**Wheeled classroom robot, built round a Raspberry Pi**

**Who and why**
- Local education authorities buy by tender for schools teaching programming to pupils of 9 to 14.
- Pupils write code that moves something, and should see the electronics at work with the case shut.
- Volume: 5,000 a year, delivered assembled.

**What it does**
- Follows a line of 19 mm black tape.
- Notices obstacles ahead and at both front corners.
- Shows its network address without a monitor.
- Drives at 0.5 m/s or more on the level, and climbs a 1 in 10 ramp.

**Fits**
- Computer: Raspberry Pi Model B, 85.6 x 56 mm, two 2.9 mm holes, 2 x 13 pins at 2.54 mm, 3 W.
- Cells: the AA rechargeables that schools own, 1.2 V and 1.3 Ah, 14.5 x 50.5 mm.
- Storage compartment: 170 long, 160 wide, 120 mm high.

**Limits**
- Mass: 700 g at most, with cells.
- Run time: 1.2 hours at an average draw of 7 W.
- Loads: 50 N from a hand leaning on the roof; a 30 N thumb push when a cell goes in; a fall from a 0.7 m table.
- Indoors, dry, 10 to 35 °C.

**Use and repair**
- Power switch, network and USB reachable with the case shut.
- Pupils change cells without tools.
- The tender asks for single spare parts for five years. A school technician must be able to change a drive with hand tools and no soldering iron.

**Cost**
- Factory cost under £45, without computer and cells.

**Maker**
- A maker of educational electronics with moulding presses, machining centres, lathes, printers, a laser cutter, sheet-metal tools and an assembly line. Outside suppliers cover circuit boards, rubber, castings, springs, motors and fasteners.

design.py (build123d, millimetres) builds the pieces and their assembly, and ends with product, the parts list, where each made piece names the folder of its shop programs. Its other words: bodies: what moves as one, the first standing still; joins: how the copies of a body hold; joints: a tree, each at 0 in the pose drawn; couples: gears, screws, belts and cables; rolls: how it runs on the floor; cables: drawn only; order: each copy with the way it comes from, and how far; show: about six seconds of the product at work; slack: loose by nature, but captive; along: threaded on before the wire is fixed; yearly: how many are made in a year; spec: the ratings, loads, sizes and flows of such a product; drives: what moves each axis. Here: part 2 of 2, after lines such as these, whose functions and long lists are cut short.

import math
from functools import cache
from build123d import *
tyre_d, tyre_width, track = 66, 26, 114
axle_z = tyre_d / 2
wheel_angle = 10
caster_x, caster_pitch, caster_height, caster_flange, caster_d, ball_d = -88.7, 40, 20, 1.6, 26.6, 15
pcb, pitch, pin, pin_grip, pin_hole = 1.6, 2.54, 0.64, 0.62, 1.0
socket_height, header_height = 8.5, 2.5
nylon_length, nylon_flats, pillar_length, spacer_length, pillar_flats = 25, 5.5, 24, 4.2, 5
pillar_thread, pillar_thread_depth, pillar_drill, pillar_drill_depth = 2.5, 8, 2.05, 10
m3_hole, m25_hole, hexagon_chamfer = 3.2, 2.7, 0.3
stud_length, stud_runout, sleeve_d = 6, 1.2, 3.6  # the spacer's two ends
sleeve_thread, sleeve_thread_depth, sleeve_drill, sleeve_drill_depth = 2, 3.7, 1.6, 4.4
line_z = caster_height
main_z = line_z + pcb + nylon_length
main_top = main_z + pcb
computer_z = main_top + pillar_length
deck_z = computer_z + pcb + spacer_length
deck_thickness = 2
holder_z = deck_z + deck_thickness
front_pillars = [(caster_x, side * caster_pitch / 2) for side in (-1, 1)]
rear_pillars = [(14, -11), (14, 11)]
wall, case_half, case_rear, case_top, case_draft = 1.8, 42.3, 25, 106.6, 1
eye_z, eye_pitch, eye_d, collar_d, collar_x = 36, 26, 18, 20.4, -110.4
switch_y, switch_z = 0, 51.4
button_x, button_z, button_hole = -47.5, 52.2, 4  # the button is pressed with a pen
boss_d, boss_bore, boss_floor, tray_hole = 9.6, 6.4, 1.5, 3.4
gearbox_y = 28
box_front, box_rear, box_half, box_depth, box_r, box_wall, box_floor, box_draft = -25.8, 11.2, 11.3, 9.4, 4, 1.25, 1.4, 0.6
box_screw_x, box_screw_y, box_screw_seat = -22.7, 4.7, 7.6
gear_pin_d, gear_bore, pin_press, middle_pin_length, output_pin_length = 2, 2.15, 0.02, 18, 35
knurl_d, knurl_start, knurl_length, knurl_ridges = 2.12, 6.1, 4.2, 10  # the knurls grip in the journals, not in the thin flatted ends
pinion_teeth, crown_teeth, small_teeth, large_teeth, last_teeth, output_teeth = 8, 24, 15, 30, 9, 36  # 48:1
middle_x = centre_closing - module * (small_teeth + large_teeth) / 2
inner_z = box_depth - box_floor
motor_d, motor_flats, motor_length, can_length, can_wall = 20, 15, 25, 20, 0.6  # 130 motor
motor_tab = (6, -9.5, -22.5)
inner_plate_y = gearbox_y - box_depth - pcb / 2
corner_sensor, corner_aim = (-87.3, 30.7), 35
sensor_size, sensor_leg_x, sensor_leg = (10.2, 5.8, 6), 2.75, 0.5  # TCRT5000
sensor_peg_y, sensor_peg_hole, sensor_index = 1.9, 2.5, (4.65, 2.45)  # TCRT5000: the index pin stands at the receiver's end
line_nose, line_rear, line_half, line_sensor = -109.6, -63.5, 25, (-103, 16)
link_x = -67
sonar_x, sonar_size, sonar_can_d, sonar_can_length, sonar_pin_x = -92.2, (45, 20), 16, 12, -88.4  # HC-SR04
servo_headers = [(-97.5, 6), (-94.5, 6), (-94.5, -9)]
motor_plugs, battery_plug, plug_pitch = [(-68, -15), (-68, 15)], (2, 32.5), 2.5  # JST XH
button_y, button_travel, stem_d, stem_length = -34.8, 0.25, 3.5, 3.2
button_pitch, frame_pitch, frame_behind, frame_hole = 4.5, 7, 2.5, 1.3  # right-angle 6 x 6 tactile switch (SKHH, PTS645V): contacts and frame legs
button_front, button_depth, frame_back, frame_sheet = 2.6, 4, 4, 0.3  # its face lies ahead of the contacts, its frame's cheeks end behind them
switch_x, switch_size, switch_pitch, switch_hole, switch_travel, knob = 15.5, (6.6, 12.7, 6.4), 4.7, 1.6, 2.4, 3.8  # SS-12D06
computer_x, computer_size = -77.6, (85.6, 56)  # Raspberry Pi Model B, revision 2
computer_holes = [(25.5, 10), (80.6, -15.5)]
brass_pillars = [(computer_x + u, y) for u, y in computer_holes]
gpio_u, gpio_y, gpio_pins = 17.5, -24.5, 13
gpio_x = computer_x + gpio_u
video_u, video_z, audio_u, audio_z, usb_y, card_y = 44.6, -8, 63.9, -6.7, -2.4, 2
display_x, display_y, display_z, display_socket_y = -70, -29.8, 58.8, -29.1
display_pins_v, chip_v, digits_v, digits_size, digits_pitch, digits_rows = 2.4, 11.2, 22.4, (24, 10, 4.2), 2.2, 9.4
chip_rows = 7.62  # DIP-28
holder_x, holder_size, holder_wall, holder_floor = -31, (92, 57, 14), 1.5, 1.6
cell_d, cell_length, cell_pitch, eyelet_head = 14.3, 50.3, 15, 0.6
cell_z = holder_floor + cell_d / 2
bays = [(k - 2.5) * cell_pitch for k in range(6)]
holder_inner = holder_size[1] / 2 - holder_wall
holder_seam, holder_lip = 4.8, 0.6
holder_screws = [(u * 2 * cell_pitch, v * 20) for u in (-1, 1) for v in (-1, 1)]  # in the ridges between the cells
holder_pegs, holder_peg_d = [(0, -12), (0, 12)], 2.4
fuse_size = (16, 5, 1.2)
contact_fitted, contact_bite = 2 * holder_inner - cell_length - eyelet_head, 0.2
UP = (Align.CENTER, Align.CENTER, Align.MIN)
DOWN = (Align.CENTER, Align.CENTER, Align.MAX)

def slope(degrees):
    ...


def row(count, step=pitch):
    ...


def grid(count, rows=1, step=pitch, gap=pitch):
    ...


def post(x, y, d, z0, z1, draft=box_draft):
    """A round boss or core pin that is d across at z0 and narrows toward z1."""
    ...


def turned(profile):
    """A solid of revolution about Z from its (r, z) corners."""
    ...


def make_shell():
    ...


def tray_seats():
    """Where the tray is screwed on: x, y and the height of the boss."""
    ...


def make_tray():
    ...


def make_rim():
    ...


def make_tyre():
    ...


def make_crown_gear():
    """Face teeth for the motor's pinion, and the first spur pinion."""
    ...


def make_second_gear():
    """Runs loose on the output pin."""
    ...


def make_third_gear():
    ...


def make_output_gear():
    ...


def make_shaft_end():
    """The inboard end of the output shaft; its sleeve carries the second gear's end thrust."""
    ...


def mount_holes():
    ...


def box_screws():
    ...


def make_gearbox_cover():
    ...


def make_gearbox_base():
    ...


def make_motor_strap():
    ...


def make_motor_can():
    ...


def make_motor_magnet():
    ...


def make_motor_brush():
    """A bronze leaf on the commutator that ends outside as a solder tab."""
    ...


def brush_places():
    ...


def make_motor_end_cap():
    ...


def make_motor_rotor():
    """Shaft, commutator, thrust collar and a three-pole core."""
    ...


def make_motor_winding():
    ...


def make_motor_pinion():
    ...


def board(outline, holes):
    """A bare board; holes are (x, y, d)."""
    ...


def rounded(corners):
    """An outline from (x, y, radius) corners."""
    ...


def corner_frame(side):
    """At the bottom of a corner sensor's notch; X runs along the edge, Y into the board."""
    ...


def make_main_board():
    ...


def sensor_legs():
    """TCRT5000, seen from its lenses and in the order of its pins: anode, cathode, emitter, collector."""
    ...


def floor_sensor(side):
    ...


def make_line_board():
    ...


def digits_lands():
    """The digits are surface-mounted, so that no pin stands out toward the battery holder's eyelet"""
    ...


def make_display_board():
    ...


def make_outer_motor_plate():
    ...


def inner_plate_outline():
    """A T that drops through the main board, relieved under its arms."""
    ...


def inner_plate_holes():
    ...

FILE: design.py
def make_inner_motor_plate():
    return board(inner_plate_outline(), inner_plate_holes())


# ======================================================================== Pillars and deck
def hexagon(flats, length, chamfer_size=hexagon_chamfer):
    """Hexagon bar with turned chamfers."""
    corner = flats / math.sqrt(3)
    with BuildPart() as part:
        with BuildSketch():
            RegularPolygon(flats / 2, 6, major_radius=False)
        extrude(amount=length)
        add(turned([(0, 0), (corner - chamfer_size, 0), (corner + 0.1, chamfer_size + 0.1), (corner + 0.1, length - chamfer_size - 0.1), (corner - chamfer_size, length), (0, length)]), mode=Mode.INTERSECT)
    return part.part


def make_brass_pillar():
    r, core = pillar_thread / 2, pillar_drill / 2
    hole = [(0, 0), (r + 0.2, 0), (r, 0.2), (r, pillar_thread_depth), (core, pillar_thread_depth), (core, pillar_drill_depth), (0, pillar_drill_depth + core / slope(59))]
    with BuildPart() as part:
        add(hexagon(pillar_flats, pillar_length))
        add([turned(hole), turned([(x, pillar_length - z) for x, z in hole])], mode=Mode.SUBTRACT)
    return part.part


def make_brass_spacer():
    """Its stud clamps the computer on the pillar; its sleeve pilots the deck, and takes the deck screw's force."""
    stud, sleeve, r, core, top = pillar_thread / 2, sleeve_d / 2, sleeve_thread / 2, sleeve_drill / 2, spacer_length + deck_thickness
    hole = [(0, 0), (r + 0.15, 0), (r, 0.15), (r, sleeve_thread_depth), (core, sleeve_thread_depth), (core, sleeve_drill_depth), (0, sleeve_drill_depth + core / slope(59))]
    with BuildPart() as part:
        add(hexagon(pillar_flats, spacer_length))
        add(turned([(0, -stud_length), (stud - hexagon_chamfer, -stud_length), (stud, hexagon_chamfer - stud_length), (stud, 0), (0, 0)]))
        add(turned([(0, spacer_length), (sleeve, spacer_length), (sleeve, top - hexagon_chamfer), (sleeve - hexagon_chamfer, top), (0, top)]))
        add(turned([(x, top - z) for x, z in hole]), mode=Mode.SUBTRACT)
    return part.part


def make_nylon_pillar():
    with BuildPart() as part:
        add(hexagon(nylon_flats, nylon_length))
        with Locations((0, 0, 0), (0, 0, nylon_length)):
            Cylinder(1.5, 20, mode=Mode.SUBTRACT)
    return part.part


deck_size, deck_r, deck_hole = (80, 54), 4, 4
deck_boss_d, deck_boss_length, deck_pilot, rest_gap = 4.4, 2.4, 1.7, 0.2
deck_leg, leg_d, leg_peg_d, leg_hole = (8.5, 30.5), 3.8, 2, 2.4
deck_head_d, deck_head_height, deck_screw_length = 6, 0.8, 3  # M2 wafer head
deck_holes = [(x - holder_x, y) for x, y in brass_pillars]


def make_battery_deck():
    """Screwed to the two spacers. When a cell is pressed in, the front bosses bear on the computer and the leg on the main board."""
    leg, foot = (deck_leg[0] - holder_x, deck_leg[1]), main_top + rest_gap - deck_z
    peg, top = holder_peg_d / 2, deck_thickness + holder_floor - 0.2
    with BuildPart() as part:
        with BuildSketch(Plane.XY.offset(deck_thickness)):
            RectangleRounded(*deck_size, deck_r)
            SlotCenterPoint((leg[0] - 5, leg[1] - 7), leg, 9)
        extrude(amount=-deck_thickness)
        draft([face for face in part.faces() if abs(face.normal_at().Z) < 0.1], Plane.XY.offset(deck_thickness).reverse(), 2)
        add([post(x, y, deck_boss_d, 0, rest_gap - spacer_length if x < 0 else -deck_boss_length) for x, y in holder_screws])
        add([post(*leg, leg_d, 0, foot), post(*leg, leg_peg_d, foot, foot - pcb - 0.4, 8)])
        with Locations(*holder_pegs):
            add(turned([(0, deck_thickness), (peg, deck_thickness), (peg - 0.02, top - 0.4), (peg - 0.4, top), (0, top)]))
        with Locations(*[(x, y, deck_thickness) for x, y in holder_screws]):
            Hole(deck_pilot / 2)
        with Locations(*[(x, y, deck_thickness) for x, y in deck_holes]):
            Hole(deck_hole / 2)
    return part.part


# ======================================================================== Battery holder and cells
def bay_end(k, side):
    """On the inner face of an end wall, Z along the cell's axis into the bay."""
    return Pos(bays[k], side * holder_inner, cell_z) * Rot(side * 90, 0, 0)


def plus_side(k):
    return 1 if k % 2 else -1


def make_battery_holder():
    length, width, height = holder_size
    with BuildPart() as part:
        Box(length, width, height, align=UP)
        fillet(part.edges().filter_by(Axis.Y).group_by(Axis.Z)[-1], 3)
        with Locations((0, 0, cell_z - 2)):
            Box(length - 1.6, 2 * holder_inner, height, align=UP, mode=Mode.SUBTRACT)
        with Locations((0, 0, cell_z - 1)):
            Box(length, 2 * holder_inner - 12, height, align=UP, mode=Mode.SUBTRACT)
        for k in range(len(bays)):
            with Locations(bay_end(k, 1)):
                Cylinder(cell_d / 2, 2 * holder_inner, align=UP, mode=Mode.SUBTRACT)
            with Locations(bay_end(k, 1), bay_end(k, -1)):
                Cylinder(1.5, holder_wall, align=DOWN, mode=Mode.SUBTRACT)
            with Locations(bay_end(k, -plus_side(k)) * Pos(0, 0, 0.3 - holder_wall)):
                Cylinder(4, 0.3, align=DOWN, mode=Mode.SUBTRACT)
            if k:
                with Locations(bay_end(k, -plus_side(k)) * Pos(-cell_pitch / 2, 0)):
                    Box(1.6, 6.6, holder_wall, align=DOWN, mode=Mode.SUBTRACT)
        for side in (-1, 1):  # the mould's seam along each wall, and the lip at each end
            with Locations((0, side * width / 2, holder_seam)):
                Box(length, 0.3, 0.2, mode=Mode.SUBTRACT)
            with Locations((side * length / 2, 0, 0)):
                Box(2 * holder_lip, width, holder_lip, align=UP)
        with Locations(*[(x, y, height) for x, y in holder_screws]):
            CounterBoreHole(1.2, 2.3, height - holder_floor)
        for places, d in ((deck_holes, deck_head_d + 0.8), (holder_pegs, holder_peg_d + 0.3)):
            with Locations(*places):
                Cylinder(d / 2, height, align=UP, mode=Mode.SUBTRACT)
    return part.part


def make_pack_fuse():
    """A sleeved PTC strap on the holder's wall. Its tab is soldered on the last eyelet, and the red lead leaves its other end."""
    length, width, thickness = fuse_size
    with BuildPart() as part:
        with Locations((-4.2, 0, 0)):
            Box(length, width, thickness, align=(Align.MAX, Align.CENTER, Align.MIN))
        fillet(part.edges().filter_by(Axis.X), 0.4)
        with Locations((2, 0, eyelet_head)):
            Box(6.5, 4, 0.2, align=(Align.MAX, Align.CENTER, Align.MIN))
    return part.part


def make_holder_eyelet():
    """The plus contact: a brass eyelet, split into a star outside."""
    with BuildPart() as part:
        add(turned([(0, eyelet_head), (2.7, eyelet_head), (3, 0), (1.5, 0), (1.5, -holder_wall), (2.6, -holder_wall), (2.4, -holder_wall - 0.6), (1.2, -holder_wall - 0.6), (1.2, 0), (0, 0)]))
        with Locations((0, 0, -holder_wall)):
            with PolarLocations(2.9, 8):
                Box(1.5, 1.3, 0.35, align=DOWN)
    return part.part


def make_end_spring():
    """The minus contact, a conical coil drawn as its envelope."""
    return turned([(3.4, 0), (4, 0), (2.8, contact_fitted + contact_bite), (2.2, contact_fitted + contact_bite)])


def make_link_spring():
    """The same coil, with the tail that runs up to the next bay's eyelet."""
    with BuildPart() as part:
        add(make_end_spring())
        with Locations((-3.6, 0)):
            Box(cell_pitch - 3.6 - 3, 0.6, 0.6, align=(Align.MAX, Align.CENTER, Align.MIN))
    return part.part


def make_cell():  # AA
    r = cell_d / 2
    return turned([(0, 0), (r - 0.4, 0), (r, 0.5), (r, 48.6), (r - 0.4, 49.1), (2.55, 49.1), (2.55, cell_length), (0, cell_length)])


# ======================================================================== Ball caster: floor at z = 0
small_ball_d = 2.4
race_r = ball_d / 2 + small_ball_d


def make_caster_cup():
    r, flange = caster_d / 2, caster_height - caster_flange
    with BuildPart() as part:
        with BuildSketch(Plane.XZ):
            add(rounded([(6.2, 2.9, 0), (8.9, 2.9, 1.2), (9.2, 4.9, 0), (r - 0.3, 5.2, 4), (r, flange, 0), (r - 1, flange, 0), (r - 1.3, 6.2, 3.1), (8.5, 5.9, 0), (8.2, 3.9, 0), (6.8, 3.9, 0)]))
        revolve(axis=Axis.Z)
        with BuildSketch(Plane.XY.offset(flange)):
            add(caster_flange_outline())
            Circle(r - 1, mode=Mode.SUBTRACT)
        extrude(amount=caster_flange / 2)
    return part.part


def caster_flange_outline():
    with BuildSketch() as outline:
        Circle(14.2)
        with Locations(*[(0, y) for y in row(2, caster_pitch)]):
            Circle(4.2)
        Polygon(*[(sx * x, sy * y) for sx, sy in ((1, 1), (-1, -1)) for x, y in ((12.3, -7.1), (12.3, 7.1), (3.64, 22.1), (-3.64, 22.1))], align=None)
        with Locations(*[(0, y) for y in row(2, caster_pitch)]):
            Circle(2, mode=Mode.SUBTRACT)
    return outline.sketch


def make_caster_race():
    """The lid of the cup, with the dome that the small balls run in."""
    with BuildPart() as part:
        with Locations((0, 0, ball_d / 2)):
            Sphere(race_r + 1)
        split(bisect_by=Plane.XY.offset(ball_d / 2))
        with Locations((0, 0, caster_height - 4)):
            Cylinder(5, 3.5, align=UP)
        with Locations((0, 0, ball_d / 2)):
            Sphere(race_r, mode=Mode.SUBTRACT)
        extrude(Pos(0, 0, caster_height - caster_flange / 2) * caster_flange_outline(), caster_flange / 2)
    return part.part


def small_ball_places():
    return [Pos(0, 0, ball_d / 2) * Rot(0, 0, k * 360 / count) * Rot(0, tilt, 0) * Pos(0, 0, (ball_d + small_ball_d) / 2) for tilt, count in ((30, 6), (65, 10)) for k in range(count)]


def ball(d):
    with BuildPart() as part:
        Sphere(d / 2)
    return part.part


# ======================================================================== Headers, plugs and switches: the board's face at z = 0
def pins(points, z0, z1, size=pin):
    with BuildPart() as part:
        with Locations(*[(x, y, z0) for x, y in points]):
            Box(size, size, z1 - z0, align=UP)
    return part.part


def socket_strip(count, rows=1):
    """A 2.54 mm female strip with solder tails."""
    with BuildPart() as part:
        Box(count * pitch, rows * pitch, socket_height, align=UP)
        add(pins(grid(count, rows), 1.5, socket_height, pin_grip), mode=Mode.SUBTRACT)
        add(pins(grid(count, rows), -pcb - 1.2, 0))
    return part.part


def stacking_body(count, rows=1):
    with BuildPart() as part:
        Box(count * pitch, rows * pitch, socket_height, align=UP)
        add(pins(grid(count, rows), 0, socket_height, pin_grip), mode=Mode.SUBTRACT)
    return part.part


def header_body(count, height=header_height):
    with BuildPart() as part:
        Box(count * pitch, pitch, height, align=UP)
        add(pins(grid(count), 0, height, pin_grip), mode=Mode.SUBTRACT)
    return part.part


def make_plug_socket():
    """Two-way shrouded socket, with the slot that takes the plug's key."""
    with BuildPart() as part:
        Box(7.4, 5.8, 7, align=UP)
        with Locations((0, 0, 2)):
            Box(6, 4.2, 5, align=UP, mode=Mode.SUBTRACT)
        with Locations((0, 2.5, 3)):
            Box(1.4, 1, 4, align=UP, mode=Mode.SUBTRACT)
        add(pins(grid(2, 1, plug_pitch), -pcb - 1.2, 0))
    return part.part


def make_lead_plug():
    with BuildPart() as part:
        with Locations((0, 0, 2)):
            Box(6.04, 4.24, 7, align=UP)
        with Locations((0, 0, 8.2)):
            Box(7.3, 5.2, 0.8, align=UP)
        with Locations((0, 2.4, 3.5)):
            Box(1.2, 0.8, 5, align=UP)
    return part.part


def make_push_button():
    """Right-angle tactile switch, 6 x 6; its stem points to -Y."""
    z = button_z - main_top
    with BuildPart() as part:
        with Locations((0, -button_front, 0)):
            Box(frame_pitch + frame_sheet, button_depth, z + 3, align=(Align.CENTER, Align.MIN, Align.MIN))
        with Locations(*[(x, 0) for x in row(2, frame_pitch)]):
            Box(frame_sheet, frame_back, z + 3, align=(Align.CENTER, Align.MIN, Align.MIN))
        with Locations(Location((0, -button_front, z), (90, 0, 0))):
            Cylinder(stem_d / 2 + 0.05, 1 + button_travel, align=DOWN, mode=Mode.SUBTRACT)
            with GridLocations(4.4, 4.4, 2, 2):
                Cylinder(0.55, 0.4, align=UP)
        add(pins(grid(2, 1, button_pitch), -pcb - 1.2, 0))
        with Locations(*[(x, frame_behind) for x in row(2, frame_pitch)]):
            Box(frame_sheet, 1, pcb + 1.2, align=DOWN)
    return part.part


def make_button_stem():
    with BuildPart() as part:
        with Locations(Location((0, 1 - button_front, button_z - main_top), (90, 0, 0))):
            Cylinder(stem_d / 2, stem_length, align=UP)
    return part.part


def make_button_face():
    """The steel plate that four studs hold on the switch."""
    with BuildPart() as part:
        with BuildSketch(Plane((0, -button_front, button_z - main_top), x_dir=(1, 0, 0), z_dir=(0, -1, 0))):
            Rectangle(6, 6)
            Circle(1.9, mode=Mode.SUBTRACT)
            with GridLocations(4.4, 4.4, 2, 2):
                Circle(0.55, mode=Mode.SUBTRACT)
        extrude(amount=0.2)
    return part.part


def make_power_switch():
    """Right-angle slide switch; the slot for its knob faces +X."""
    with BuildPart() as part:
        Box(*switch_size, align=UP)
        with Locations((switch_size[0] / 2, 0, switch_z - main_top)):
            Box(4, knob + switch_travel, knob + 0.1, mode=Mode.SUBTRACT)
        add(pins(grid(1, 3, gap=switch_pitch), -pcb - 1.2, 0, 1))
    return part.part


def make_switch_knob():  # at off
    with BuildPart() as part:
        with Locations((switch_size[0] / 2 - 1.95, switch_travel / 2, switch_z - main_top)):
            Box(5.3, knob, knob, align=(Align.MIN, Align.CENTER, Align.CENTER))
    return part.part


def make_infrared_sensor():
    """Reflective sensor that looks along Z: housing, dark receiver lens, four legs and two snap pegs."""
    with BuildPart() as part:
        Box(*sensor_size, align=UP)
        chamfer(part.edges().filter_by(Axis.Z), 0.6)
        with Locations(*[(x, 0, sensor_size[2] - 1.2) for x in row(2, 4)]):
            Cylinder(1.75, 2, align=UP, mode=Mode.SUBTRACT)
        with Locations((2, 0, 0)):
            add(make_infrared_emitter())
        add(pins(sensor_legs(), -3, 0, sensor_leg))
        with Locations(*[(0, y) for y in row(2, 2 * sensor_peg_y + 0.9)]):
            Box(1.4, 0.8, 3, align=DOWN)
    return part.part


def make_infrared_emitter():
    with BuildPart() as part:
        with Locations((0, 0, sensor_size[2] - 1.2)):
            Cylinder(1.5, 1.9, align=UP)
        fillet(part.faces().sort_by(Axis.Z)[-1].edges(), 1.2)
    return part.part


# ======================================================================== Sonar: back of its board at z = 0, Y up
def make_sonar_board():
    with BuildSketch() as outline:
        Rectangle(*sonar_size)
    return board(outline.sketch, [(x, y, 1.8) for x, y in grid(2, 2, 41, 16.5)])


def make_sonar_can():
    r, top = sonar_can_d / 2, sonar_can_length
    return turned([(0, 0), (r, 0), (r, top - 0.5), (r - 0.5, top), (r - 1.4, top), (r - 1.4, top - 1), (0, top - 1)])


def make_sonar_mesh():
    with BuildPart() as part:
        with Locations((0, 0, sonar_can_length - 1)):
            Cylinder(sonar_can_d / 2 - 1.4, 0.5, align=UP)
    return part.part


def make_sonar_crystal():
    with BuildPart() as part:
        with BuildSketch():
            SlotOverall(9.6, 3.6)
        extrude(amount=3.2)
    return part.part


def make_sonar_header():
    """Four right-angle pins on the board's back, which rise through the main board."""
    y, reach = sonar_size[1] / 2 - 1.5, sonar_pin_x - sonar_x
    with BuildPart() as part:
        with Locations((0, y, 0)):
            Box(4 * pitch, pitch, header_height, align=DOWN)
        add(pins([(x, y) for x in row(4)], -reach - pin / 2, -1))
        with Locations(*[(x, y, -reach) for x in row(4)]):
            Box(pin, 8.5, pin, align=(Align.CENTER, Align.MIN, Align.CENTER))
    return part.part


# ======================================================================== Display
def make_display_digits():
    with BuildPart() as part:
        Box(digits_size[0], digits_size[1], digits_size[2] - 0.2, align=UP)
        with Locations(*digits_lands()):
            Box(0.7, 1.2, 0.2, align=UP)
    return part.part


def make_display_mask():
    """The dark face, open at the seven segments and the point of each digit."""
    with BuildPart() as part:
        with BuildSketch(Plane.XY.offset(digits_size[2] - 0.2)):
            Rectangle(*digits_size[:2])
            for x in row(4, 5.8):
                with Locations(*[(x + y * slope(8), y) for y in row(3, 2.8)]):
                    Rectangle(1.8, 0.55, mode=Mode.SUBTRACT)
                with Locations(*[(x + u + y * slope(8), y) for u, y in grid(2, 2, 2.7, 2.8)]):
                    Rectangle(0.55, 2, rotation=-8, mode=Mode.SUBTRACT)
                with Locations((x + 2, -2.9)):
                    Circle(0.35, mode=Mode.SUBTRACT)
        extrude(amount=0.2)
    return part.part


def make_port_expander():
    with BuildPart() as part:
        with Locations((0, 0, 0.4)):
            Box(35, chip_rows - 0.5, 3.3, align=UP)
        with Locations((-17.5, 0, 3)):
            Cylinder(1, 1, align=UP, mode=Mode.SUBTRACT)
        with Locations(*[(x, 0, 3.55) for x in row(2, 19)]):
            Cylinder(1.4, 1, align=UP, mode=Mode.SUBTRACT)
    return part.part


def make_expander_legs():
    with BuildPart() as part:
        add(pins(grid(14, 2, pitch, chip_rows), -pcb - 0.8, 0, 0.45))
        with GridLocations(pitch, chip_rows, 14, 2):
            Box(1.4, 0.5, 2.2, align=UP)
    return part.part


display_back, display_seat = display_y - display_socket_y, main_top + socket_height - display_z  # the socket's mouth, from the board's foot


def make_display_header():
    with BuildPart() as part:
        with Locations(Location((0, display_seat, display_back), (-90, 0, 0))):
            add(header_body(6, -display_seat - 0.1))
    return part.part


def make_display_pin():
    """A right-angle pin through the board's foot, pointing down behind it."""
    with BuildPart() as part:
        add(pins([(0, display_pins_v)], display_back - pin / 2, pcb + 0.8))
        with Locations((0, display_pins_v, display_back)):
            Box(pin, display_pins_v - display_seat + 6, pin, align=(Align.CENTER, Align.MAX, Align.CENTER))
    return part.part


# ======================================================================== Computer: origin at the card's edge, parts hang below z = 0
def hanging(u, y, length, width, height):
    with BuildPart() as part:
        with Locations((u, y)):
            Box(length, width, height, align=DOWN)
    return part.part


def make_computer_board():
    with BuildSketch() as outline:
        Rectangle(*computer_size, align=(Align.MIN, Align.CENTER))
    return board(outline.sketch, [(u, y, 2.9) for u, y in computer_holes])


def make_computer_header():
    with BuildPart() as part:
        add(hanging(gpio_u, gpio_y, gpio_pins * pitch, 2 * pitch, header_height))
        add(pins([(gpio_u + u, gpio_y + v) for u, v in grid(gpio_pins, 2)], -header_height - 6, -header_height))
    return part.part


def make_computer_tails():
    """The sockets' soldered legs, which stand out of the computer's back."""
    legs = [(video_u + u, y, high) for u, y, high in ((0, -24, 2.3), (-4.5, -20, 1.4), (4.5, -20, 1.4))]
    legs += [(audio_u + u, y, 2) for u, y in ((-5.2, -24), (-2.5, -19), (0, -24), (2.5, -24), (5.2, -24))]
    with BuildPart() as part:
        for u, y, high in legs:
            with Locations((u, y, pcb)):
                Cone(1.1, 0.5, 0.7, align=UP)
                Box(1, 0.4, high, align=UP)
    return part.part


def jack_axis(u, z):
    return Location((u, -computer_size[1] / 2, z), (90, 0, 0))


def make_video_socket():
    with BuildPart() as part:
        add(hanging(video_u, -23, 10, 10, 13))
        add(hanging(video_u, -27, 6, 3, 3), mode=Mode.SUBTRACT)
        with Locations(jack_axis(video_u, video_z)):
            Cylinder(3.3, 8, align=UP)
            Cylinder(1.7, 8, align=UP, mode=Mode.SUBTRACT)
            add(turned([(0, 7.2), (1.7, 7.2), (2.4, 8), (0, 8)]), mode=Mode.SUBTRACT)
        with Locations((video_u - 5, -25, video_z)):
            Box(0.8, 6, 2, mode=Mode.SUBTRACT)
    return part.part


def make_video_barrel():
    with BuildPart() as part:
        with Locations(jack_axis(video_u, video_z)):
            add(turned([(3.3, 0), (4.15, 0), (4.15, 7.6), (3.8, 8), (3.3, 8)]))
        with BuildSketch(Plane.XY.offset(video_z)):  # the clip that holds it on the yellow block
            Polygon(*[(video_u + u, y) for u, y in ((-5, -28.4), (-3.9, -28.4), (-3.9, -28), (-4.6, -28), (-4.6, -22), (-5, -22))], align=None)
        extrude(amount=1, both=True)
    return part.part


def make_audio_socket():
    with BuildPart() as part:
        add(hanging(audio_u, -22.3, 12, 11.4, 10.2))
        add(hanging(audio_u, -27.5, 12, 1.6, 3), mode=Mode.SUBTRACT)
        with Locations(jack_axis(audio_u, audio_z)):
            Cylinder(3.35, 3.5, align=UP)
            Cylinder(1.8, 16, mode=Mode.SUBTRACT)
            add(turned([(0, 2.7), (1.8, 2.7), (2.6, 3.5), (0, 3.5)]), mode=Mode.SUBTRACT)
    return part.part


usb_mouth, usb_ports = 93, (-3.7, -11.7)


def make_usb_socket():
    with BuildPart() as part:
        add(hanging(usb_mouth - 8.6, usb_y, 17.2, 13.2, 15.5))
        with Locations(*[(usb_mouth, usb_y, z) for z in usb_ports]):
            Box(18, 12, 4.46, mode=Mode.SUBTRACT)  # USB A, closed up by its springs
    return part.part


def make_wifi_stick():
    with BuildPart() as part:
        with Locations((usb_mouth, usb_y, usb_ports[0])):
            Box(9, 12, 4.5, align=(Align.MAX, Align.CENTER, Align.CENTER))
            Box(6.5, 14.6, 6.6, align=(Align.MIN, Align.CENTER, Align.CENTER))
    return part.part


def make_network_socket():
    with BuildPart() as part:
        add(hanging(76.2, 18.4, 21.2, 15.8, 13.5))
        with Locations((86.8, 18.4, -7)):
            Box(28, 11.8, 8.4, mode=Mode.SUBTRACT)  # RJ45
    return part.part


def make_hdmi_socket():
    with BuildPart() as part:
        add(hanging(45, 23.2, 15, 11.6, 6.2))
        with Locations((45, 29, -3.3)):
            Box(14, 16, 4.5, mode=Mode.SUBTRACT)
    return part.part


def make_computer_capacitor():
    with BuildPart() as part:
        with Locations((12, 20)):
            Cylinder(3.15, 7, align=DOWN)
        fillet(part.faces().sort_by(Axis.Z)[0].edges(), 0.5)
    return part.part


def make_card_socket():
    with BuildPart() as part:
        with Locations((10, card_y, pcb)):
            Box(19, 28, 3.6, align=UP)
        with Locations((2.5, card_y, pcb + 0.92)):
            Box(32, 24, 2.06, align=UP, mode=Mode.SUBTRACT)  # SD slot, closed up by its contacts
    return part.part


def make_memory_card():  # SD, 32 x 24 x 2.1
    with BuildPart() as part:
        with BuildSketch(Plane.XY.offset(pcb + 0.9)):
            with Locations((2.5, card_y)):
                RectangleRounded(32, 24, 0.8)
        extrude(amount=2.1)
    return part.part


# ======================================================================== Fasteners
def pan_screw(d, length, head_d, head_height):
    """Cross-recessed pan head."""
    with BuildPart() as part:
        Cylinder(head_d / 2, head_height, align=UP)
        fillet(part.faces().sort_by(Axis.Z)[-1].edges(), 0.5 * head_height)
        Cylinder(d / 2, length, align=DOWN)
        chamfer(part.faces().sort_by(Axis.Z)[0].edges(), 0.12 * d)
        with Locations((0, 0, head_height)):
            Box(d, 0.25 * d, head_height, mode=Mode.SUBTRACT)
            Box(0.25 * d, d, head_height, mode=Mode.SUBTRACT)
    return part.part


def make_deck_screw():
    return pan_screw(sleeve_thread, deck_screw_length, deck_head_d, deck_head_height)


def make_motor_nut():
    with BuildPart() as part:
        add(hexagon(5.5, 2.4))
        Cylinder(1.5, 6, mode=Mode.SUBTRACT)
    return part.part


def steel_pin(length):
    r = gear_pin_d / 2
    return turned([(0, 0), (r - 0.2, 0), (r, 0.2), (r, length - 0.2), (r - 0.2, length), (0, length)])


def make_output_pin():
    """Straight-knurled where it is pressed into the journals of the shaft's two halves; its plain ends run on and stiffen the flatted ends."""
    with BuildPart() as part:
        add(steel_pin(output_pin_length))
        for z in (knurl_start, output_pin_length - knurl_start - knurl_length):
            with BuildSketch(Plane.XY.offset(z)):
                with PolarLocations(knurl_d / 2 - 0.15, knurl_ridges):
                    RegularPolygon(0.15, 4)
            extrude(amount=knurl_length)
    return part.part


# ======================================================================== Assembly
sides = (-1, 1)  # left, right
flip, upright, quarter = Rot(180, 0, 0), Rot(90, 0, 0), Rot(0, 0, 90)
gearboxes = [Location((0, side * gearbox_y, axle_z), (-side * 90, 0, 0)) for side in sides]
motors = [box * Plane((box_front, 0, 0), x_dir=(0, 1, 0), z_dir=(1, 0, 0)).location for box in gearboxes]
wheels = [box * Pos(0, 0, track / 2 - gearbox_y) * Rot(0, 0, wheel_angle) for box in gearboxes]
sensors = [*[Pos(0, 0, main_z + pcb / 2) * corner_frame(side) * upright for side in sides], Pos(line_nose, 0, line_z + pcb / 2) * Rot(0, 0, -90) * upright,
           *[floor_sensor(side) for side in sides]]
plugs = [*[Pos(x, y, main_z) * quarter * flip for x, y in motor_plugs], Pos(*battery_plug, main_top)]
servos = [Pos(x, y, main_top) * quarter for x, y in servo_headers]
sonar = Plane((sonar_x, 0, eye_z), x_dir=(0, -1, 0), z_dir=(-1, 0, 0)).location
display = Pos(display_x, display_y, display_z) * upright
computer, holder, caster = Pos(computer_x, 0, computer_z), Pos(holder_x, 0, holder_z), Pos(caster_x, 0, 0)
link_stack_z, gpio_stack_z = line_z + pcb + 5, computer_z - header_height - socket_height
plate_face = box_depth + pcb

if __name__ == "__main__":
    shell, tray, rim, tyre = make_shell(), make_tray(), make_rim(), make_tyre()
    base, cover, strap = make_gearbox_base(), make_gearbox_cover(), make_motor_strap()
    crown, second, third, output, stub = make_crown_gear(), make_second_gear(), make_third_gear(), make_output_gear(), make_shaft_end()
    can, end_cap, magnet, brush = make_motor_can(), make_motor_end_cap(), make_motor_magnet(), make_motor_brush()
    rotor, winding, pinion = make_motor_rotor(), make_motor_winding(), make_motor_pinion()
    outer_plate, inner_plate, deck = make_outer_motor_plate(), make_inner_motor_plate(), make_battery_deck()
    brass_pillar, brass_spacer, nylon_pillar = make_brass_pillar(), make_brass_spacer(), make_nylon_pillar()
    sensor, emitter, plug_socket, lead_plug = make_infrared_sensor(), make_infrared_emitter(), make_plug_socket(), make_lead_plug()
    eyelet, link_spring, cell, small_ball = make_holder_eyelet(), make_link_spring(), make_cell(), ball(small_ball_d)
    sonar_can, sonar_mesh, servo_body, servo_pins = make_sonar_can(), make_sonar_mesh(), header_body(3), pins(grid(3), -pcb - 1.2, header_height + 6)
    motor_screw, pillar_screw, small_screw, box_screw = pan_screw(3, 25, 5.6, 2.4), pan_screw(3, 10, 5.6, 2.4), pan_screw(2.5, 8, 5, 2.1), pan_screw(2, 13, 3.8, 1.6)
    caster_screw, link_pin, extender_pin = pan_screw(3, 12, 5.6, 2.4), pins(grid(1), -pcb - 1.2, 9), pins(grid(1), 4, main_z - 2 - link_stack_z)
    holder_screw, display_pin = pan_screw(2, 6, 3.8, 1.6), make_display_pin()
    nut, deck_screw, middle_pin, output_pin = make_motor_nut(), make_deck_screw(), steel_pin(middle_pin_length), make_output_pin()
    assembly = Compound(children=[
        Location() * shell,  # Shell-1
        Location() * tray,  # Tray-1
        *[place * rim for place in wheels],  # Rim
        *[place * tyre for place in wheels],  # Tyre
        *[box * flip * base for box in gearboxes],  # Gearbox base
        *[box * cover for box in gearboxes],  # Gearbox cover
        *[box * Pos(x, y, box_screw_seat) * box_screw for box in gearboxes for x, y in box_screws()],  # Gearbox screw
        *[box * Pos(middle_x, 0, -inner_z) * middle_pin for box in gearboxes],  # Gear pin
        *[box * Pos(0, 0, -output_pin_length / 2) * output_pin for box in gearboxes],  # Output pin
        *[box * Pos(middle_x, 0) * crown for box in gearboxes],  # Crown gear
        *[box * second for box in gearboxes],  # Second gear
        *[box * Pos(middle_x, 0) * third for box in gearboxes],  # Third gear
        *[box * Rot(0, 0, wheel_angle) * output for box in gearboxes],  # Output gear
        *[box * flip * stub for box in gearboxes],  # Shaft end
        *[place * can for place in motors],  # Motor can
        *[place * end_cap for place in motors],  # Motor end cap
        *[place * Rot(0, 0, a) * magnet for place in motors for a in (0, 180)],  # Motor magnet
        *[place * at * brush for place in motors for at in brush_places()],  # Motor brush
        *[place * rotor for place in motors],  # Motor rotor
        *[place * Rot(0, 0, a) * winding for place in motors for a in (0, 120, 240)],  # Motor winding
        *[place * pinion for place in motors],  # Motor pinion
        *[place * Pos(0, 0, -motor_length) * quarter * strap for place in motors],  # Motor strap
        *[Pos(0, side * (gearbox_y + box_depth + pcb / 2) + pcb / 2, axle_z) * upright * outer_plate for side in sides],  # Outer motor plate
        *[Pos(0, side * inner_plate_y + pcb / 2, axle_z) * upright * inner_plate for side in sides],  # Inner motor plate
        *[box * Pos(x, y, plate_face) * motor_screw for box in gearboxes for x, y in mount_holes()],  # Motor screw
        *[box * Pos(x, y, -plate_face) * flip * nut for box in gearboxes for x, y in mount_holes()],  # Motor nut
        Pos(0, 0, main_z) * make_main_board(),  # Main board-1
        Pos(0, 0, line_z) * make_line_board(),  # Line board-1
        display * make_display_board(),  # Display board-1
        *[place * sensor for place in sensors],  # Infrared sensor
        *[place * Pos(-2, 0) * emitter for place in sensors],  # Infrared emitter
        *[place * plug_socket for place in plugs],  # Plug socket
        *[place * lead_plug for place in plugs],  # Lead plug
        *[place * servo_body for place in servos],  # Servo header
        *[place * servo_pins for place in servos],  # Servo pins
        Pos(button_x, button_y, main_top) * make_push_button(),  # Push button-1
        Pos(button_x, button_y, main_top) * make_button_face(),  # Button face-1
        Pos(button_x, button_y, main_top) * make_button_stem(),  # Button stem-1
        Pos(switch_x, switch_y, main_top) * make_power_switch(),  # Power switch-1
        Pos(switch_x, switch_y, main_top) * make_switch_knob(),  # Switch knob-1
        Pos(gpio_x, gpio_y, main_top) * socket_strip(gpio_pins, 2),  # Computer socket-1
        Pos(gpio_x, gpio_y, gpio_stack_z) * stacking_body(gpio_pins, 2),  # Stacking header-1
        Pos(gpio_x, gpio_y, gpio_stack_z) * pins(grid(gpio_pins, 2), main_top + 2 - gpio_stack_z, 2.5),  # Stacking pins-1
        *[place * socket_strip(6) for place in (Pos(display_x, display_socket_y, main_top), Pos(link_x, 0, main_z) * quarter * flip)],  # Six-way socket
        Pos(link_x, 0, link_stack_z) * quarter * stacking_body(6),  # Link extender-1
        *[Pos(link_x, y, link_stack_z) * extender_pin for y in row(6)],  # Extender pin
        Pos(link_x, 0, line_z + pcb) * quarter * header_body(6),  # Link header-1
        *[Pos(link_x, y, line_z + pcb) * link_pin for y in row(6)],  # Link pin
        sonar * make_sonar_board(),  # Sonar board-1
        *[sonar * Pos(x, 0, pcb) * sonar_can for x in row(2, eye_pitch)],  # Sonar can
        *[sonar * Pos(x, 0, pcb) * sonar_mesh for x in row(2, eye_pitch)],  # Sonar mesh
        sonar * Pos(0, -7.5, pcb) * make_sonar_crystal(),  # Sonar crystal-1
        sonar * make_sonar_header(),  # Sonar header-1
        display * Pos(0, digits_v, pcb) * make_display_digits(),  # Display digits-1
        display * Pos(0, digits_v, pcb) * make_display_mask(),  # Display face-1
        display * Pos(0, chip_v, pcb) * make_port_expander(),  # Port expander-1
        display * Pos(0, chip_v, pcb) * make_expander_legs(),  # Expander legs-1
        display * make_display_header(),  # Display header-1
        *[display * Pos(x, 0) * display_pin for x in row(6)],  # Display pin
        computer * make_computer_board(),  # Computer board-1
        computer * make_computer_header(),  # Computer header-1
        computer * make_computer_tails(),  # Computer solder tails-1
        computer * hanging(42, 0, 12, 12, 1.2),  # Processor-1
        computer * hanging(3, 21, 6, 7.6, 2.6),  # Micro USB socket-1
        computer * make_computer_capacitor(),  # Computer capacitor-1
        computer * make_video_socket(),  # Video socket-1
        computer * make_video_barrel(),  # Video barrel-1
        computer * make_audio_socket(),  # Audio socket-1
        computer * make_usb_socket(),  # USB socket-1
        computer * make_network_socket(),  # Network socket-1
        computer * make_hdmi_socket(),  # HDMI socket-1
        computer * make_card_socket(),  # Card socket-1
        computer * make_memory_card(),  # Memory card-1
        computer * make_wifi_stick(),  # Wi-Fi stick-1
        *[Pos(x, y, main_top) * brass_pillar for x, y in brass_pillars],  # Brass pillar
        *[Pos(x, y, computer_z + pcb) * brass_spacer for x, y in brass_pillars],  # Brass spacer
        *[Pos(x, y, main_z) * flip * small_screw for x, y in brass_pillars],  # Brass pillar screw
        *[Pos(x, y, holder_z) * deck_screw for x, y in brass_pillars],  # Deck screw
        *[Pos(x, y, line_z + pcb) * quarter * nylon_pillar for x, y in front_pillars + rear_pillars],  # Nylon pillar
        *[Pos(x, y, main_top) * pillar_screw for x, y in front_pillars + rear_pillars],  # Pillar screw
        *[Pos(x, y, top - boss_floor) * flip * caster_screw for x, y, top in tray_seats()[:2]],  # Caster screw
        *[Pos(x, y, top - boss_floor) * flip * pillar_screw for x, y, top in tray_seats()[2:]],  # Tray screw
        Pos(holder_x, 0, deck_z) * deck,  # Battery deck-1
        holder * make_battery_holder(),  # Battery holder-1
        *[holder * Pos(x, y, holder_floor) * holder_screw for x, y in holder_screws],  # Holder screw
        holder * Pos(bays[5], holder_size[1] / 2, cell_z) * Rot(-90, 0, 0) * make_pack_fuse(),  # Pack fuse-1
        *[holder * bay_end(k, plus_side(k)) * eyelet for k in range(6)],  # Holder eyelet
        holder * bay_end(0, 1) * make_end_spring(),  # End contact-1
        *[holder * bay_end(k, -plus_side(k)) * link_spring for k in range(1, 6)],  # Link contact
        *[holder * bay_end(k, -plus_side(k)) * Pos(0, 0, contact_fitted) * cell for k in range(6)],  # Cell
        caster * make_caster_cup(),  # Caster cup-1
        caster * make_caster_race(),  # Caster race-1
        *[caster * place * small_ball for place in small_ball_places()],  # Caster bearing ball
        caster * Pos(0, 0, ball_d / 2) * ball(ball_d),  # Caster ball-1
    ])


def copies(name, *numbers):
    return [f"{name}-{n}" for n in numbers]


def ones(*names):
    return [f"{name}-1" for name in names]


def made(name, material, finish, **more):
    return {name: {"folder": name.lower().replace(" ", "_"), "material": material, "finish": finish, **more}}


def unit(bought, *parts, **more):
    """The parts of one bought unit: name, material, finish and grams."""
    return {name: {"bought": bought, "material": material, "finish": finish, "grams": grams, **more} for name, material, finish, grams in parts}


def put(names, way, travel=30, **more):
    return {"put": names if isinstance(names, list) else [names], "from": way, "travel": travel, **more}


ABOVE, BELOW, AHEAD, BEHIND, LEFT = [0, 0, 1], [0, 0, -1], [-1, 0, 0], [1, 0, 0], [0, -1, 0]
YELLOW, BLACK, GREEN, GOLD = "#f5cf0a plastic", "black plastic", "#1f6b3c plastic", "brass"
HOLDER = "battery holder 6 x AA with leads, floor drilled to order, contact springs 9 long when free"
hands = [(1, "left", -1), (2, "right", 1)]
computer_parts = ones("Computer board", "Computer header", "Computer solder tails", "Processor", "Micro USB socket", "Computer capacitor", "Video socket", "Video barrel", "Audio socket",
                      "USB socket", "Network socket", "HDMI socket", "Card socket")
sonar_parts = ones("Sonar board", "Sonar crystal", "Sonar header") + copies("Sonar can", 1, 2) + copies("Sonar mesh", 1, 2)
holder_parts = ones("Battery holder", "End contact") + copies("Holder eyelet", *range(1, 7)) + copies("Link contact", *range(1, 6))
link_pins, extender_pins, display_legs = (copies(name, *range(1, 7)) for name in ("Link pin", "Extender pin", "Display pin"))

caster_parts = ones("Caster cup", "Caster race", "Caster ball") + copies("Caster bearing ball", *range(1, 17))


def sensor_parts(n):
    return [f"Infrared sensor-{n}", f"Infrared emitter-{n}"]


def armature(n):
    return [f"Motor rotor-{n}", f"Motor pinion-{n}", *copies("Motor winding", 3 * n - 2, 3 * n - 1, 3 * n)]


def gearmotor_steps(n, side):
    out, pair = [0, side, 0], (2 * n - 1, 2 * n)
    motor = [f"Motor can-{n}", f"Motor end cap-{n}", *copies("Motor magnet", *pair), *copies("Motor brush", *pair), *armature(n)]
    stack = [put(f"{name}-{n}", out) for name in ("Gear pin", "Shaft end", "Output pin", "Crown gear", "Second gear")]
    return [{"put": [f"Gearbox base-{n}"]}, *stack, put(motor, out), *[put(f"{name}-{n}", out) for name in ("Third gear", "Output gear", "Gearbox cover")],
            put(copies("Gearbox screw", *pair), out), put(f"Motor strap-{n}", AHEAD)]


def gear_joints(hand, side):
    on_axle, on_pin = [0, side * gearbox_y, axle_z], [middle_x, side * gearbox_y, axle_z]
    axes = [("wheel", on_axle, LEFT), ("third gear", on_pin, LEFT), ("second gear", on_axle, LEFT), ("crown gear", on_pin, LEFT), ("rotor", [box_front, side * gearbox_y, axle_z], BEHIND)]
    return [{"name": f"{hand} {name}", "type": "hinge", "on": "body", "moves": f"{hand} {name}", "at": at, "axis": axis} for name, at, axis in axes]


def gear_couples(n, hand, side):
    stages = [("third gear", "wheel", -output_teeth / last_teeth, "Third gear", "Output gear"), ("second gear", "third gear", -large_teeth / small_teeth, "Second gear", "Third gear"),
              ("crown gear", "second gear", -large_teeth / small_teeth, "Crown gear", "Second gear"), ("rotor", "crown gear", side * crown_teeth / pinion_teeth, "Motor pinion", "Crown gear")]
    return [{"follows": f"{hand} {a}", "drive": f"{hand} {b}", "ratio": ratio, "between": [f"{first}-{n}", f"{other}-{n}"]} for a, b, ratio, first, other in stages]


def lead(colour, *points):
    return {"d": 1.3, "finish": f"{colour} plastic", "through": [["body", list(at), list(way)] for at, way in points]}


def motor_leads(side):
    (x, y), plug_z = motor_plugs[side > 0], main_z - 9
    tab_x, tab_y = box_front + motor_tab[2], side * (gearbox_y + motor_tab[1] + 0.4)
    inner, outer = y - side * plug_pitch / 2, y + side * plug_pitch / 2
    return [lead("red", ((x, outer, plug_z), BELOW), ((x + 4.5, outer, plug_z - 4.5), BEHIND), ((x + 9, outer, plug_z), ABOVE), ((x + 14.5, outer + side, plug_z + 6), BEHIND), ((tab_x, tab_y, axle_z + motor_tab[0]), (0.2, side * 0.3, -1))),
            lead("black", ((x, inner, plug_z), BELOW), ((x + 9, inner, plug_z - 14), BEHIND), ((tab_x, tab_y, axle_z - motor_tab[0]), (0.6, side * 0.5, 0.6)))]


def battery_leads():
    (x, y), plug_z, z, wall_y = battery_plug, main_top + 9, holder_z + cell_z, holder_size[1] / 2
    minus, plus = x - plug_pitch / 2, x + plug_pitch / 2
    fuse_end = holder_x + bays[5] - fuse_size[0] - 2.5
    return [lead("red", ((fuse_end, wall_y + 0.9, z - 2), BELOW), ((fuse_end + 7, wall_y + 1.6, z - 11), (1, 0, -0.6)), ((plus, y - 1.5, plug_z + 11), BELOW), ((plus, y, plug_z), BELOW)),
            lead("black", ((holder_x + bays[0], wall_y - 1.5, z), (0, 1, 0)), ((holder_x + bays[0] + 6, y, z - 1), BEHIND), ((minus - 12, y + 0.5, z - 4), (1, 0, -0.2)), ((minus, y + 0.5, z - 18), BELOW), ((minus, y, plug_z), BELOW))]


product = {
    "name": "Two-wheeled classroom robot in a clear case",
    "yearly": 5000,
    "pieces": {
        **made("Shell", "PC", "clear"), **made("Tray", "PC", "clear"), **made("Rim", "ABS", YELLOW), **made("Tyre", "rubber NR", "black rubber"),
        **made("Gearbox base", "ABS", YELLOW), **made("Gearbox cover", "ABS", YELLOW), **made("Motor strap", "PP", "clear", flexible=True),
        **made("Crown gear", "PA6", "white plastic"), **made("Second gear", "acetal (POM)", "white plastic"), **made("Third gear", "PA6", "white plastic"),
        **made("Output gear", "acetal (POM)", "white plastic"), **made("Shaft end", "acetal (POM)", "white plastic"),
        **made("Main board", "FR4", GREEN), **made("Line board", "FR4", GREEN), **made("Display board", "FR4", "#c8141e plastic"),
        **made("Outer motor plate", "FR4", GREEN), **made("Inner motor plate", "FR4", GREEN), **made("Battery deck", "PC", "clear"),
        **made("Brass spacer", "brass C360", "brass", threads=[{"male": True, "d": pillar_thread, "pitch": 0.45, "from": [0, 0, -stud_length], "to": [0, 0, -stud_runout]},
                                                               {"male": False, "d": sleeve_thread, "pitch": 0.4, "from": [0, 0, spacer_length + deck_thickness],
                                                                "to": [0, 0, spacer_length + deck_thickness - sleeve_thread_depth]}]),
        **made("Brass pillar", "brass C360", "brass", threads=[{"male": False, "d": pillar_thread, "pitch": 0.45, "from": [0, 0, a], "to": [0, 0, b]}
                                                               for a, b in ((0, pillar_thread_depth), (pillar_length, pillar_length - pillar_thread_depth))]),
        "Nylon pillar": {"bought": "nylon hexagon pillar M3 x 25, tapped both ends", "material": "PA6", "finish": "white plastic", "grams": 0.6,
                         "threads": [{"male": False, "d": 3, "pitch": 0.5, "from": [0, 0, a], "to": [0, 0, b]} for a, b in ((0, 10), (nylon_length, nylon_length - 10))]},
        # The motor nuts are held with a 5.5 ring spanner. Motor and brass pillar screws carry a nylon locking patch, which is not drawn
        "Gearbox screw": {"bought": "TAPPING 2x13"}, "Motor screw": {"bought": "ISO7045 M3x25"}, "Motor nut": {"bought": "ISO4032 M3"},
        "Pillar screw": {"bought": "ISO7045 M3x10"}, "Tray screw": {"bought": "ISO7045 M3x10"}, "Caster screw": {"bought": "ISO7045 M3x12"}, "Brass pillar screw": {"bought": "ISO7045 M2.5x8"},
        **unit("wafer-head screw M2 x 3, head 6, cross recess", ("Deck screw", "steel", "zinc steel", 0.2),
               threads=[{"male": True, "d": sleeve_thread, "pitch": 0.4, "from": [0, 0, 0], "to": [0, 0, -deck_screw_length]}]),
        "Holder screw": {"bought": "TAPPING 2x6"}, "Gear pin": {"bought": "ISO2338 2x18"},
        **unit("hardened steel pin 2 x 35, length +0/-0.1, straight-knurled between 6.1 and 10.3 from each end", ("Output pin", "bearing steel 100Cr6", "steel", 0.86)),
        **unit("brushed DC motor 130, 6 V, 10500 rpm, 1.2 A stalled, with 8-tooth pinion", ("Motor can", "steel DC01", "zinc steel", 6), ("Motor end cap", "PA6", "#d8281e plastic", 1),
               ("Motor magnet", "ferrite", "dark grey plastic", 1.8), ("Motor brush", "phosphor bronze", "brass", 0.06), ("Motor rotor", "steel", "steel", 4),
               ("Motor winding", "copper", "copper", 0.7), ("Motor pinion", "acetal (POM)", "white plastic", 0.1)),
        **unit("pressed-steel ball caster, 15 mm ball, holes 40 apart", ("Caster cup", "steel DC01", "zinc steel", 12), ("Caster race", "steel DC01", "zinc steel", 10),
               ("Caster bearing ball", "bearing steel 100Cr6", "steel", 0.06), ("Caster ball", "bearing steel 100Cr6", "steel", 14)),
        **unit("Raspberry Pi Model B computer, 5 V 3 W", ("Computer board", "FR4", "#3f8a3a plastic", 18), ("Computer header", "PA6", BLACK, 2), ("Processor", "epoxy", BLACK, 1),
               ("Micro USB socket", "steel", "steel", 0.4), ("Computer capacitor", "aluminium", "aluminium", 0.4), ("Video socket", "PA6", YELLOW, 2), ("Video barrel", "brass", "chrome", 1.4),
               ("Audio socket", "PA6", "#3c8fdc plastic", 2), ("USB socket", "steel", "steel", 5), ("Network socket", "steel", "steel", 5), ("HDMI socket", "steel", "steel", 2), ("Card socket", "PA6", BLACK, 2),
               ("Computer solder tails", "brass", "steel", 0.1)),
        **unit("SD card 8 GB", ("Memory card", "ABS", "#23252b plastic", 2)), **unit("USB Wi-Fi adapter", ("Wi-Fi stick", "ABS", BLACK, 2)),
        **unit("ultrasonic sensor HC-SR04, 5 V 15 mA", ("Sonar board", "FR4", "#1c4f94 plastic", 3.4), ("Sonar can", "aluminium", "aluminium", 2), ("Sonar mesh", "steel", BLACK, 0.1),
               ("Sonar crystal", "steel", "steel", 0.5), ("Sonar header", "brass", "steel", 0.4)),
        **unit("reflective infrared sensor TCRT5000", ("Infrared sensor", "PC", BLACK, 0.3), ("Infrared emitter", "epoxy", "#1238c8 plastic", 0.05)),
        **unit("four-digit LED display 0.2 inch, common cathode, surface-mount", ("Display digits", "PC", "white plastic", 1.4), ("Display face", "PET", BLACK, 0.05)),
        **unit("port expander MCP23017, DIP-28", ("Port expander", "epoxy", BLACK, 1.7), ("Expander legs", "copper", "steel", 0.4)),
        **unit("right-angle pin header 1 x 6", ("Display header", "PA6", BLACK, 0.2), ("Display pin", "brass", "steel", 0.05)),
        **unit("socket strip 2 x 13, 3 A", ("Computer socket", "PA6", BLACK, 2.4)), **unit("socket strip 1 x 6, 3 A", ("Six-way socket", "PA6", BLACK, 0.6)),
        **unit("stacking header 2 x 13, 3 A", ("Stacking header", "PA6", BLACK, 1.8), ("Stacking pins", "brass", GOLD, 1.2)),
        **unit("stacking header 1 x 6, 3 A", ("Link extender", "PA6", BLACK, 0.4), ("Extender pin", "brass", GOLD, 0.05)),
        **unit("pin header 1 x 6, 3 A", ("Link header", "PA6", BLACK, 0.1), ("Link pin", "brass", GOLD, 0.04)),
        **unit("pin header 1 x 3, 3 A", ("Servo header", "PA6", BLACK, 0.05), ("Servo pins", "brass", GOLD, 0.12)),
        **unit("JST XH two-way socket, 3 A", ("Plug socket", "PA6", "white plastic", 0.3)), **unit("JST XH two-way plug, 3 A", ("Lead plug", "PA6", "white plastic", 0.3)),
        **unit("right-angle tactile switch 6 x 6", ("Push button", "PA6", BLACK, 0.4), ("Button face", "steel", "steel", 0.04), ("Button stem", "PA6", BLACK, 0.03)),
        **unit("right-angle slide switch SS-12D06, 3 A", ("Power switch", "steel", "steel", 1.4), ("Switch knob", "PA6", BLACK, 0.1)),
        **unit(HOLDER, ("Battery holder", "PP", BLACK, 18), ("Holder eyelet", "brass C260", "brass", 0.3)),
        # The coils are drawn as their envelopes, 0.2 into the cells, which squeeze them from 9 to 3.1
        **unit(HOLDER, ("End contact", "spring steel", "steel", 0.3), ("Link contact", "spring steel", "steel", 0.35), flexible=True),
        **unit("resettable PTC strap fuse for NiMH packs, 15 V, holds 2.6 A, sleeved", ("Pack fuse", "nickel silver", BLACK, 0.5)),
        **unit("NiMH cell AA, 1.2 V 1.3 Ah", ("Cell", "steel", "#4a4d48 plastic", 24)),
    },
    "bodies": {
        "body": ["Main board-1"], "caster ball": ["Caster ball-1"], "switch knob": ["Switch knob-1"], "button stem": ["Button stem-1"],
        **{f"{hand} wheel": [f"{name}-{n}" for name in ("Rim", "Tyre", "Output gear", "Output pin", "Shaft end")] for n, hand, _ in hands},
        **{f"{hand} {name.lower()}": [f"{name}-{n}"] for n, hand, _ in hands for name in ("Third gear", "Second gear", "Crown gear")},
        **{f"{hand} rotor": armature(n) for n, hand, _ in hands},
    },
    "joins": [
        ["Shell-1", "Tray-1", "snap"], ["Pack fuse-1", "Holder eyelet-6", "solder"],
        *[[f"Tyre-{n}", f"Rim-{n}", "press"] for n in (1, 2)],  # the rubber is stretched 2.2% on its seats and flanges, and drawn as moulded
        # The hub's crush ribs and the pin's knurls do the gripping; they are drawn before they have bedded in
        *[[f"{a}-{n}", f"{b}-{n}", "press"] for n in (1, 2) for a, b in (("Rim", "Output gear"), ("Output gear", "Output pin"), ("Shaft end", "Output pin"))],
        *[[f"Motor strap-{n}", f"Gearbox base-{n}", "snap"] for n in (1, 2)],  # its other eye hooks on the cover's lug in the same way
        *[[name, "Main board-1", "solder"] for name in (
            *copies("Inner motor plate", 1, 2), *copies("Infrared sensor", 1, 2), *copies("Plug socket", 1, 2, 3),
            *copies("Servo pins", 1, 2, 3), *copies("Six-way socket", 1, 2), *ones("Push button", "Power switch", "Computer socket", "Sonar header"))],
        *[[name, "Line board-1", "solder"] for name in (*copies("Infrared sensor", 3, 4, 5), *link_pins)],
        *[[name, "Display board-1", "solder"] for name in ones("Display digits", "Expander legs") + display_legs],
        *[[f"Servo header-{n}", f"Servo pins-{n}", "press"] for n in (1, 2, 3)], *[["Display header-1", name, "press"] for name in display_legs],
        *[[f"Lead plug-{n}", f"Plug socket-{n}", "press"] for n in (1, 2, 3)],
        ["Stacking pins-1", "Computer socket-1", "press"], ["Computer header-1", "Stacking header-1", "press"], *[[name, "Six-way socket-1", "press"] for name in display_legs],
        *[[name, "Six-way socket-2", "press"] for name in extender_pins], *[[name, "Link extender-1", "press"] for name in link_pins],
        ["Memory card-1", "Card socket-1", "press"], ["Wi-Fi stick-1", "USB socket-1", "press"],
    ],
    "joints": [*[joint for _, hand, side in hands for joint in gear_joints(hand, side)],
               {"name": "caster", "type": "ball", "on": "body", "moves": "caster ball", "at": [caster_x, 0, ball_d / 2], "axis": ABOVE, "slack": True},
               {"name": "power", "type": "slide", "on": "body", "moves": "switch knob", "at": [switch_x, switch_y, switch_z], "axis": LEFT, "range": [0, switch_travel]},
               {"name": "button", "type": "slide", "on": "body", "moves": "button stem", "at": [button_x, button_y, button_z], "axis": [0, 1, 0], "range": [0, button_travel]}],
    "couples": [couple for n, hand, side in hands for couple in gear_couples(n, hand, side)],
    # At the wheel: 0.08 N m stalled and 220 rpm free on 6 V, which leaves 0.02 N m at 175 rpm on the pack.
    "drives": [{"joint": f"{hand} wheel", "by": [f"Motor can-{n}", f"Motor rotor-{n}"], "rated": 0.02, "peak": 0.08, "speed": 1050} for n, hand, _ in hands],
    "rolls": {"along": AHEAD, "wheels": [[f"{hand} wheel", f"Tyre-{n}"] for n, hand, _ in hands] + [["caster.tilt", "Caster ball-1"]]},
    # Pack: six cells, 7.2 V 1.3 Ah, through the PTC on the holder, the battery leads (24 AWG) and plug 3 to a 3 A fuse, a diode and the power switch, which stops everything.
    # Motor rail: 6.7 V, 2.5 A with both motors stalled: a DRV8212P (4 A peak) feeds each by its leads (24 AWG) and plug 1 or 2, and brakes by shorting it.
    #   It passes the 1.2 A of a start and the 1.8 A that a reversal takes for 0.1 s; a 0.5 A PTC in each motor's line cuts off a stall that lasts. Forward is plus on both red leads.
    # 5 V, 2 A at most and 0.8 A in use, from an AP63205: the computer through the stacking header; sonar, lamps, servo pins and the bridges' logic by the main board's tracks.
    # 3.3 V, 0.3 A from an AMS1117: infrared sensors and their Schmitt trigger, light sensors, converter, PWM chip and push button; the line board by the link headers, the display by its socket.
    # There are no encoders, holding brakes or fans.
    "cables": [*motor_leads(-1), *motor_leads(1), *battery_leads()],
    "order": [
        {"put": ["Main board-1"]},
        put([*ones("Computer socket", "Six-way socket"), "Plug socket-3"], ABOVE), put(ones("Power switch", "Switch knob"), ABOVE), put(ones("Push button", "Button face", "Button stem"), ABOVE),
        *[put([f"Servo header-{n}", f"Servo pins-{n}"], ABOVE) for n in (1, 2, 3)],
        put([*copies("Plug socket", 1, 2), "Six-way socket-2"], BELOW),
        *[put(sensor_parts(n), [-math.sin(math.radians(corner_aim)), side * math.cos(math.radians(corner_aim)), 0]) for n, _, side in hands],
        put(sonar_parts, BELOW),
        put(copies("Brass pillar", 1, 2), ABOVE), put(copies("Brass pillar screw", 1, 2), BELOW),
        put(copies("Inner motor plate", 1, 2), ABOVE, 40),  # soldered only once the gearmotors are bolted on
        *[step for n, hand, side in hands for step in (
            {"group": f"{hand} gearmotor", "steps": gearmotor_steps(n, side)}, put(f"@{hand} gearmotor", [0, side, 0], 40), put(f"Outer motor plate-{n}", [0, side, 0]),
            put(copies("Motor screw", 2 * n - 1, 2 * n), [0, side, 0]), put(copies("Motor nut", 2 * n - 1, 2 * n), [0, -side, 0], 5))],
        put(copies("Lead plug", 1, 2), BELOW),
        put(copies("Nylon pillar", 1, 2, 3, 4), BELOW), put(copies("Pillar screw", 1, 2, 3, 4), ABOVE),
        put(["Link extender-1", *extender_pins], BELOW),
        {"group": "line sensors", "steps": [{"put": ["Line board-1"]}, put(["Link header-1", *link_pins], ABOVE), put(sensor_parts(3), AHEAD), put(sensor_parts(4), BELOW), put(sensor_parts(5), BELOW)]},
        put("@line sensors", BELOW), {"group": "underside", "steps": [{"put": ["Tray-1"]}, put(caster_parts, ABOVE)]}, put("@underside", BELOW, 40),
        put(copies("Caster screw", 1, 2) + copies("Tray screw", 1, 2), BELOW),
        {"group": "display", "steps": [{"put": ["Display board-1"]}, put(ones("Port expander", "Expander legs"), LEFT), put(ones("Display digits", "Display face"), LEFT), put(["Display header-1", *display_legs], [0, 1, 0])]},
        put("@display", ABOVE), put(ones("Stacking header", "Stacking pins"), ABOVE),
        {"group": "computer", "steps": [{"put": computer_parts}, put("Memory card-1", AHEAD), put("Wi-Fi stick-1", BEHIND)]},
        put("@computer", ABOVE), put(copies("Brass spacer", 1, 2), ABOVE),
        {"group": "battery", "steps": [{"put": ["Battery deck-1"]}, put(holder_parts, ABOVE), put(copies("Holder screw", 1, 2, 3, 4), ABOVE), put("Pack fuse-1", [0, 1, 0], 10)]},
        put("@battery", ABOVE, 50), put(copies("Deck screw", 1, 2), ABOVE),
        {"put": ["Lead plug-3"], "path": [[0, 0, 10], [0, 20, 0]]},
        # The shell is pressed straight down until its three catches click. To open, press the rear catch and pull the shell up.
        # Each cell goes in minus end first, against its spring
        put(copies("Cell", *range(1, 7)), ABOVE), put("Shell-1", ABOVE, 90),
        *[step for n, hand, side in hands for step in (
            {"group": f"{hand} wheel", "steps": [{"put": [f"Rim-{n}"]}, put(f"Tyre-{n}", [0, side, 0], 35)]}, put(f"@{hand} wheel", [0, side, 0]))],
    ],
    "show": [{"move": {"power": switch_travel}, "seconds": 0.3}, {"light": True, "seconds": 0.4}, {"move": {"roll": 300}, "seconds": 2.1}, {"move": {"roll": -100}, "seconds": 2.2},
             {"move": {"roll": 0}, "seconds": 1}],
    "spec": {"grams": 600, "size": [163, 140, 107], "volts": 7.2, "watts": 7, "run_hours": 1.2, "loads": [{"on": "Shell-1", "newtons": 50, "way": BELOW, "at": [holder_x, 0, case_top - 1]}]},
}
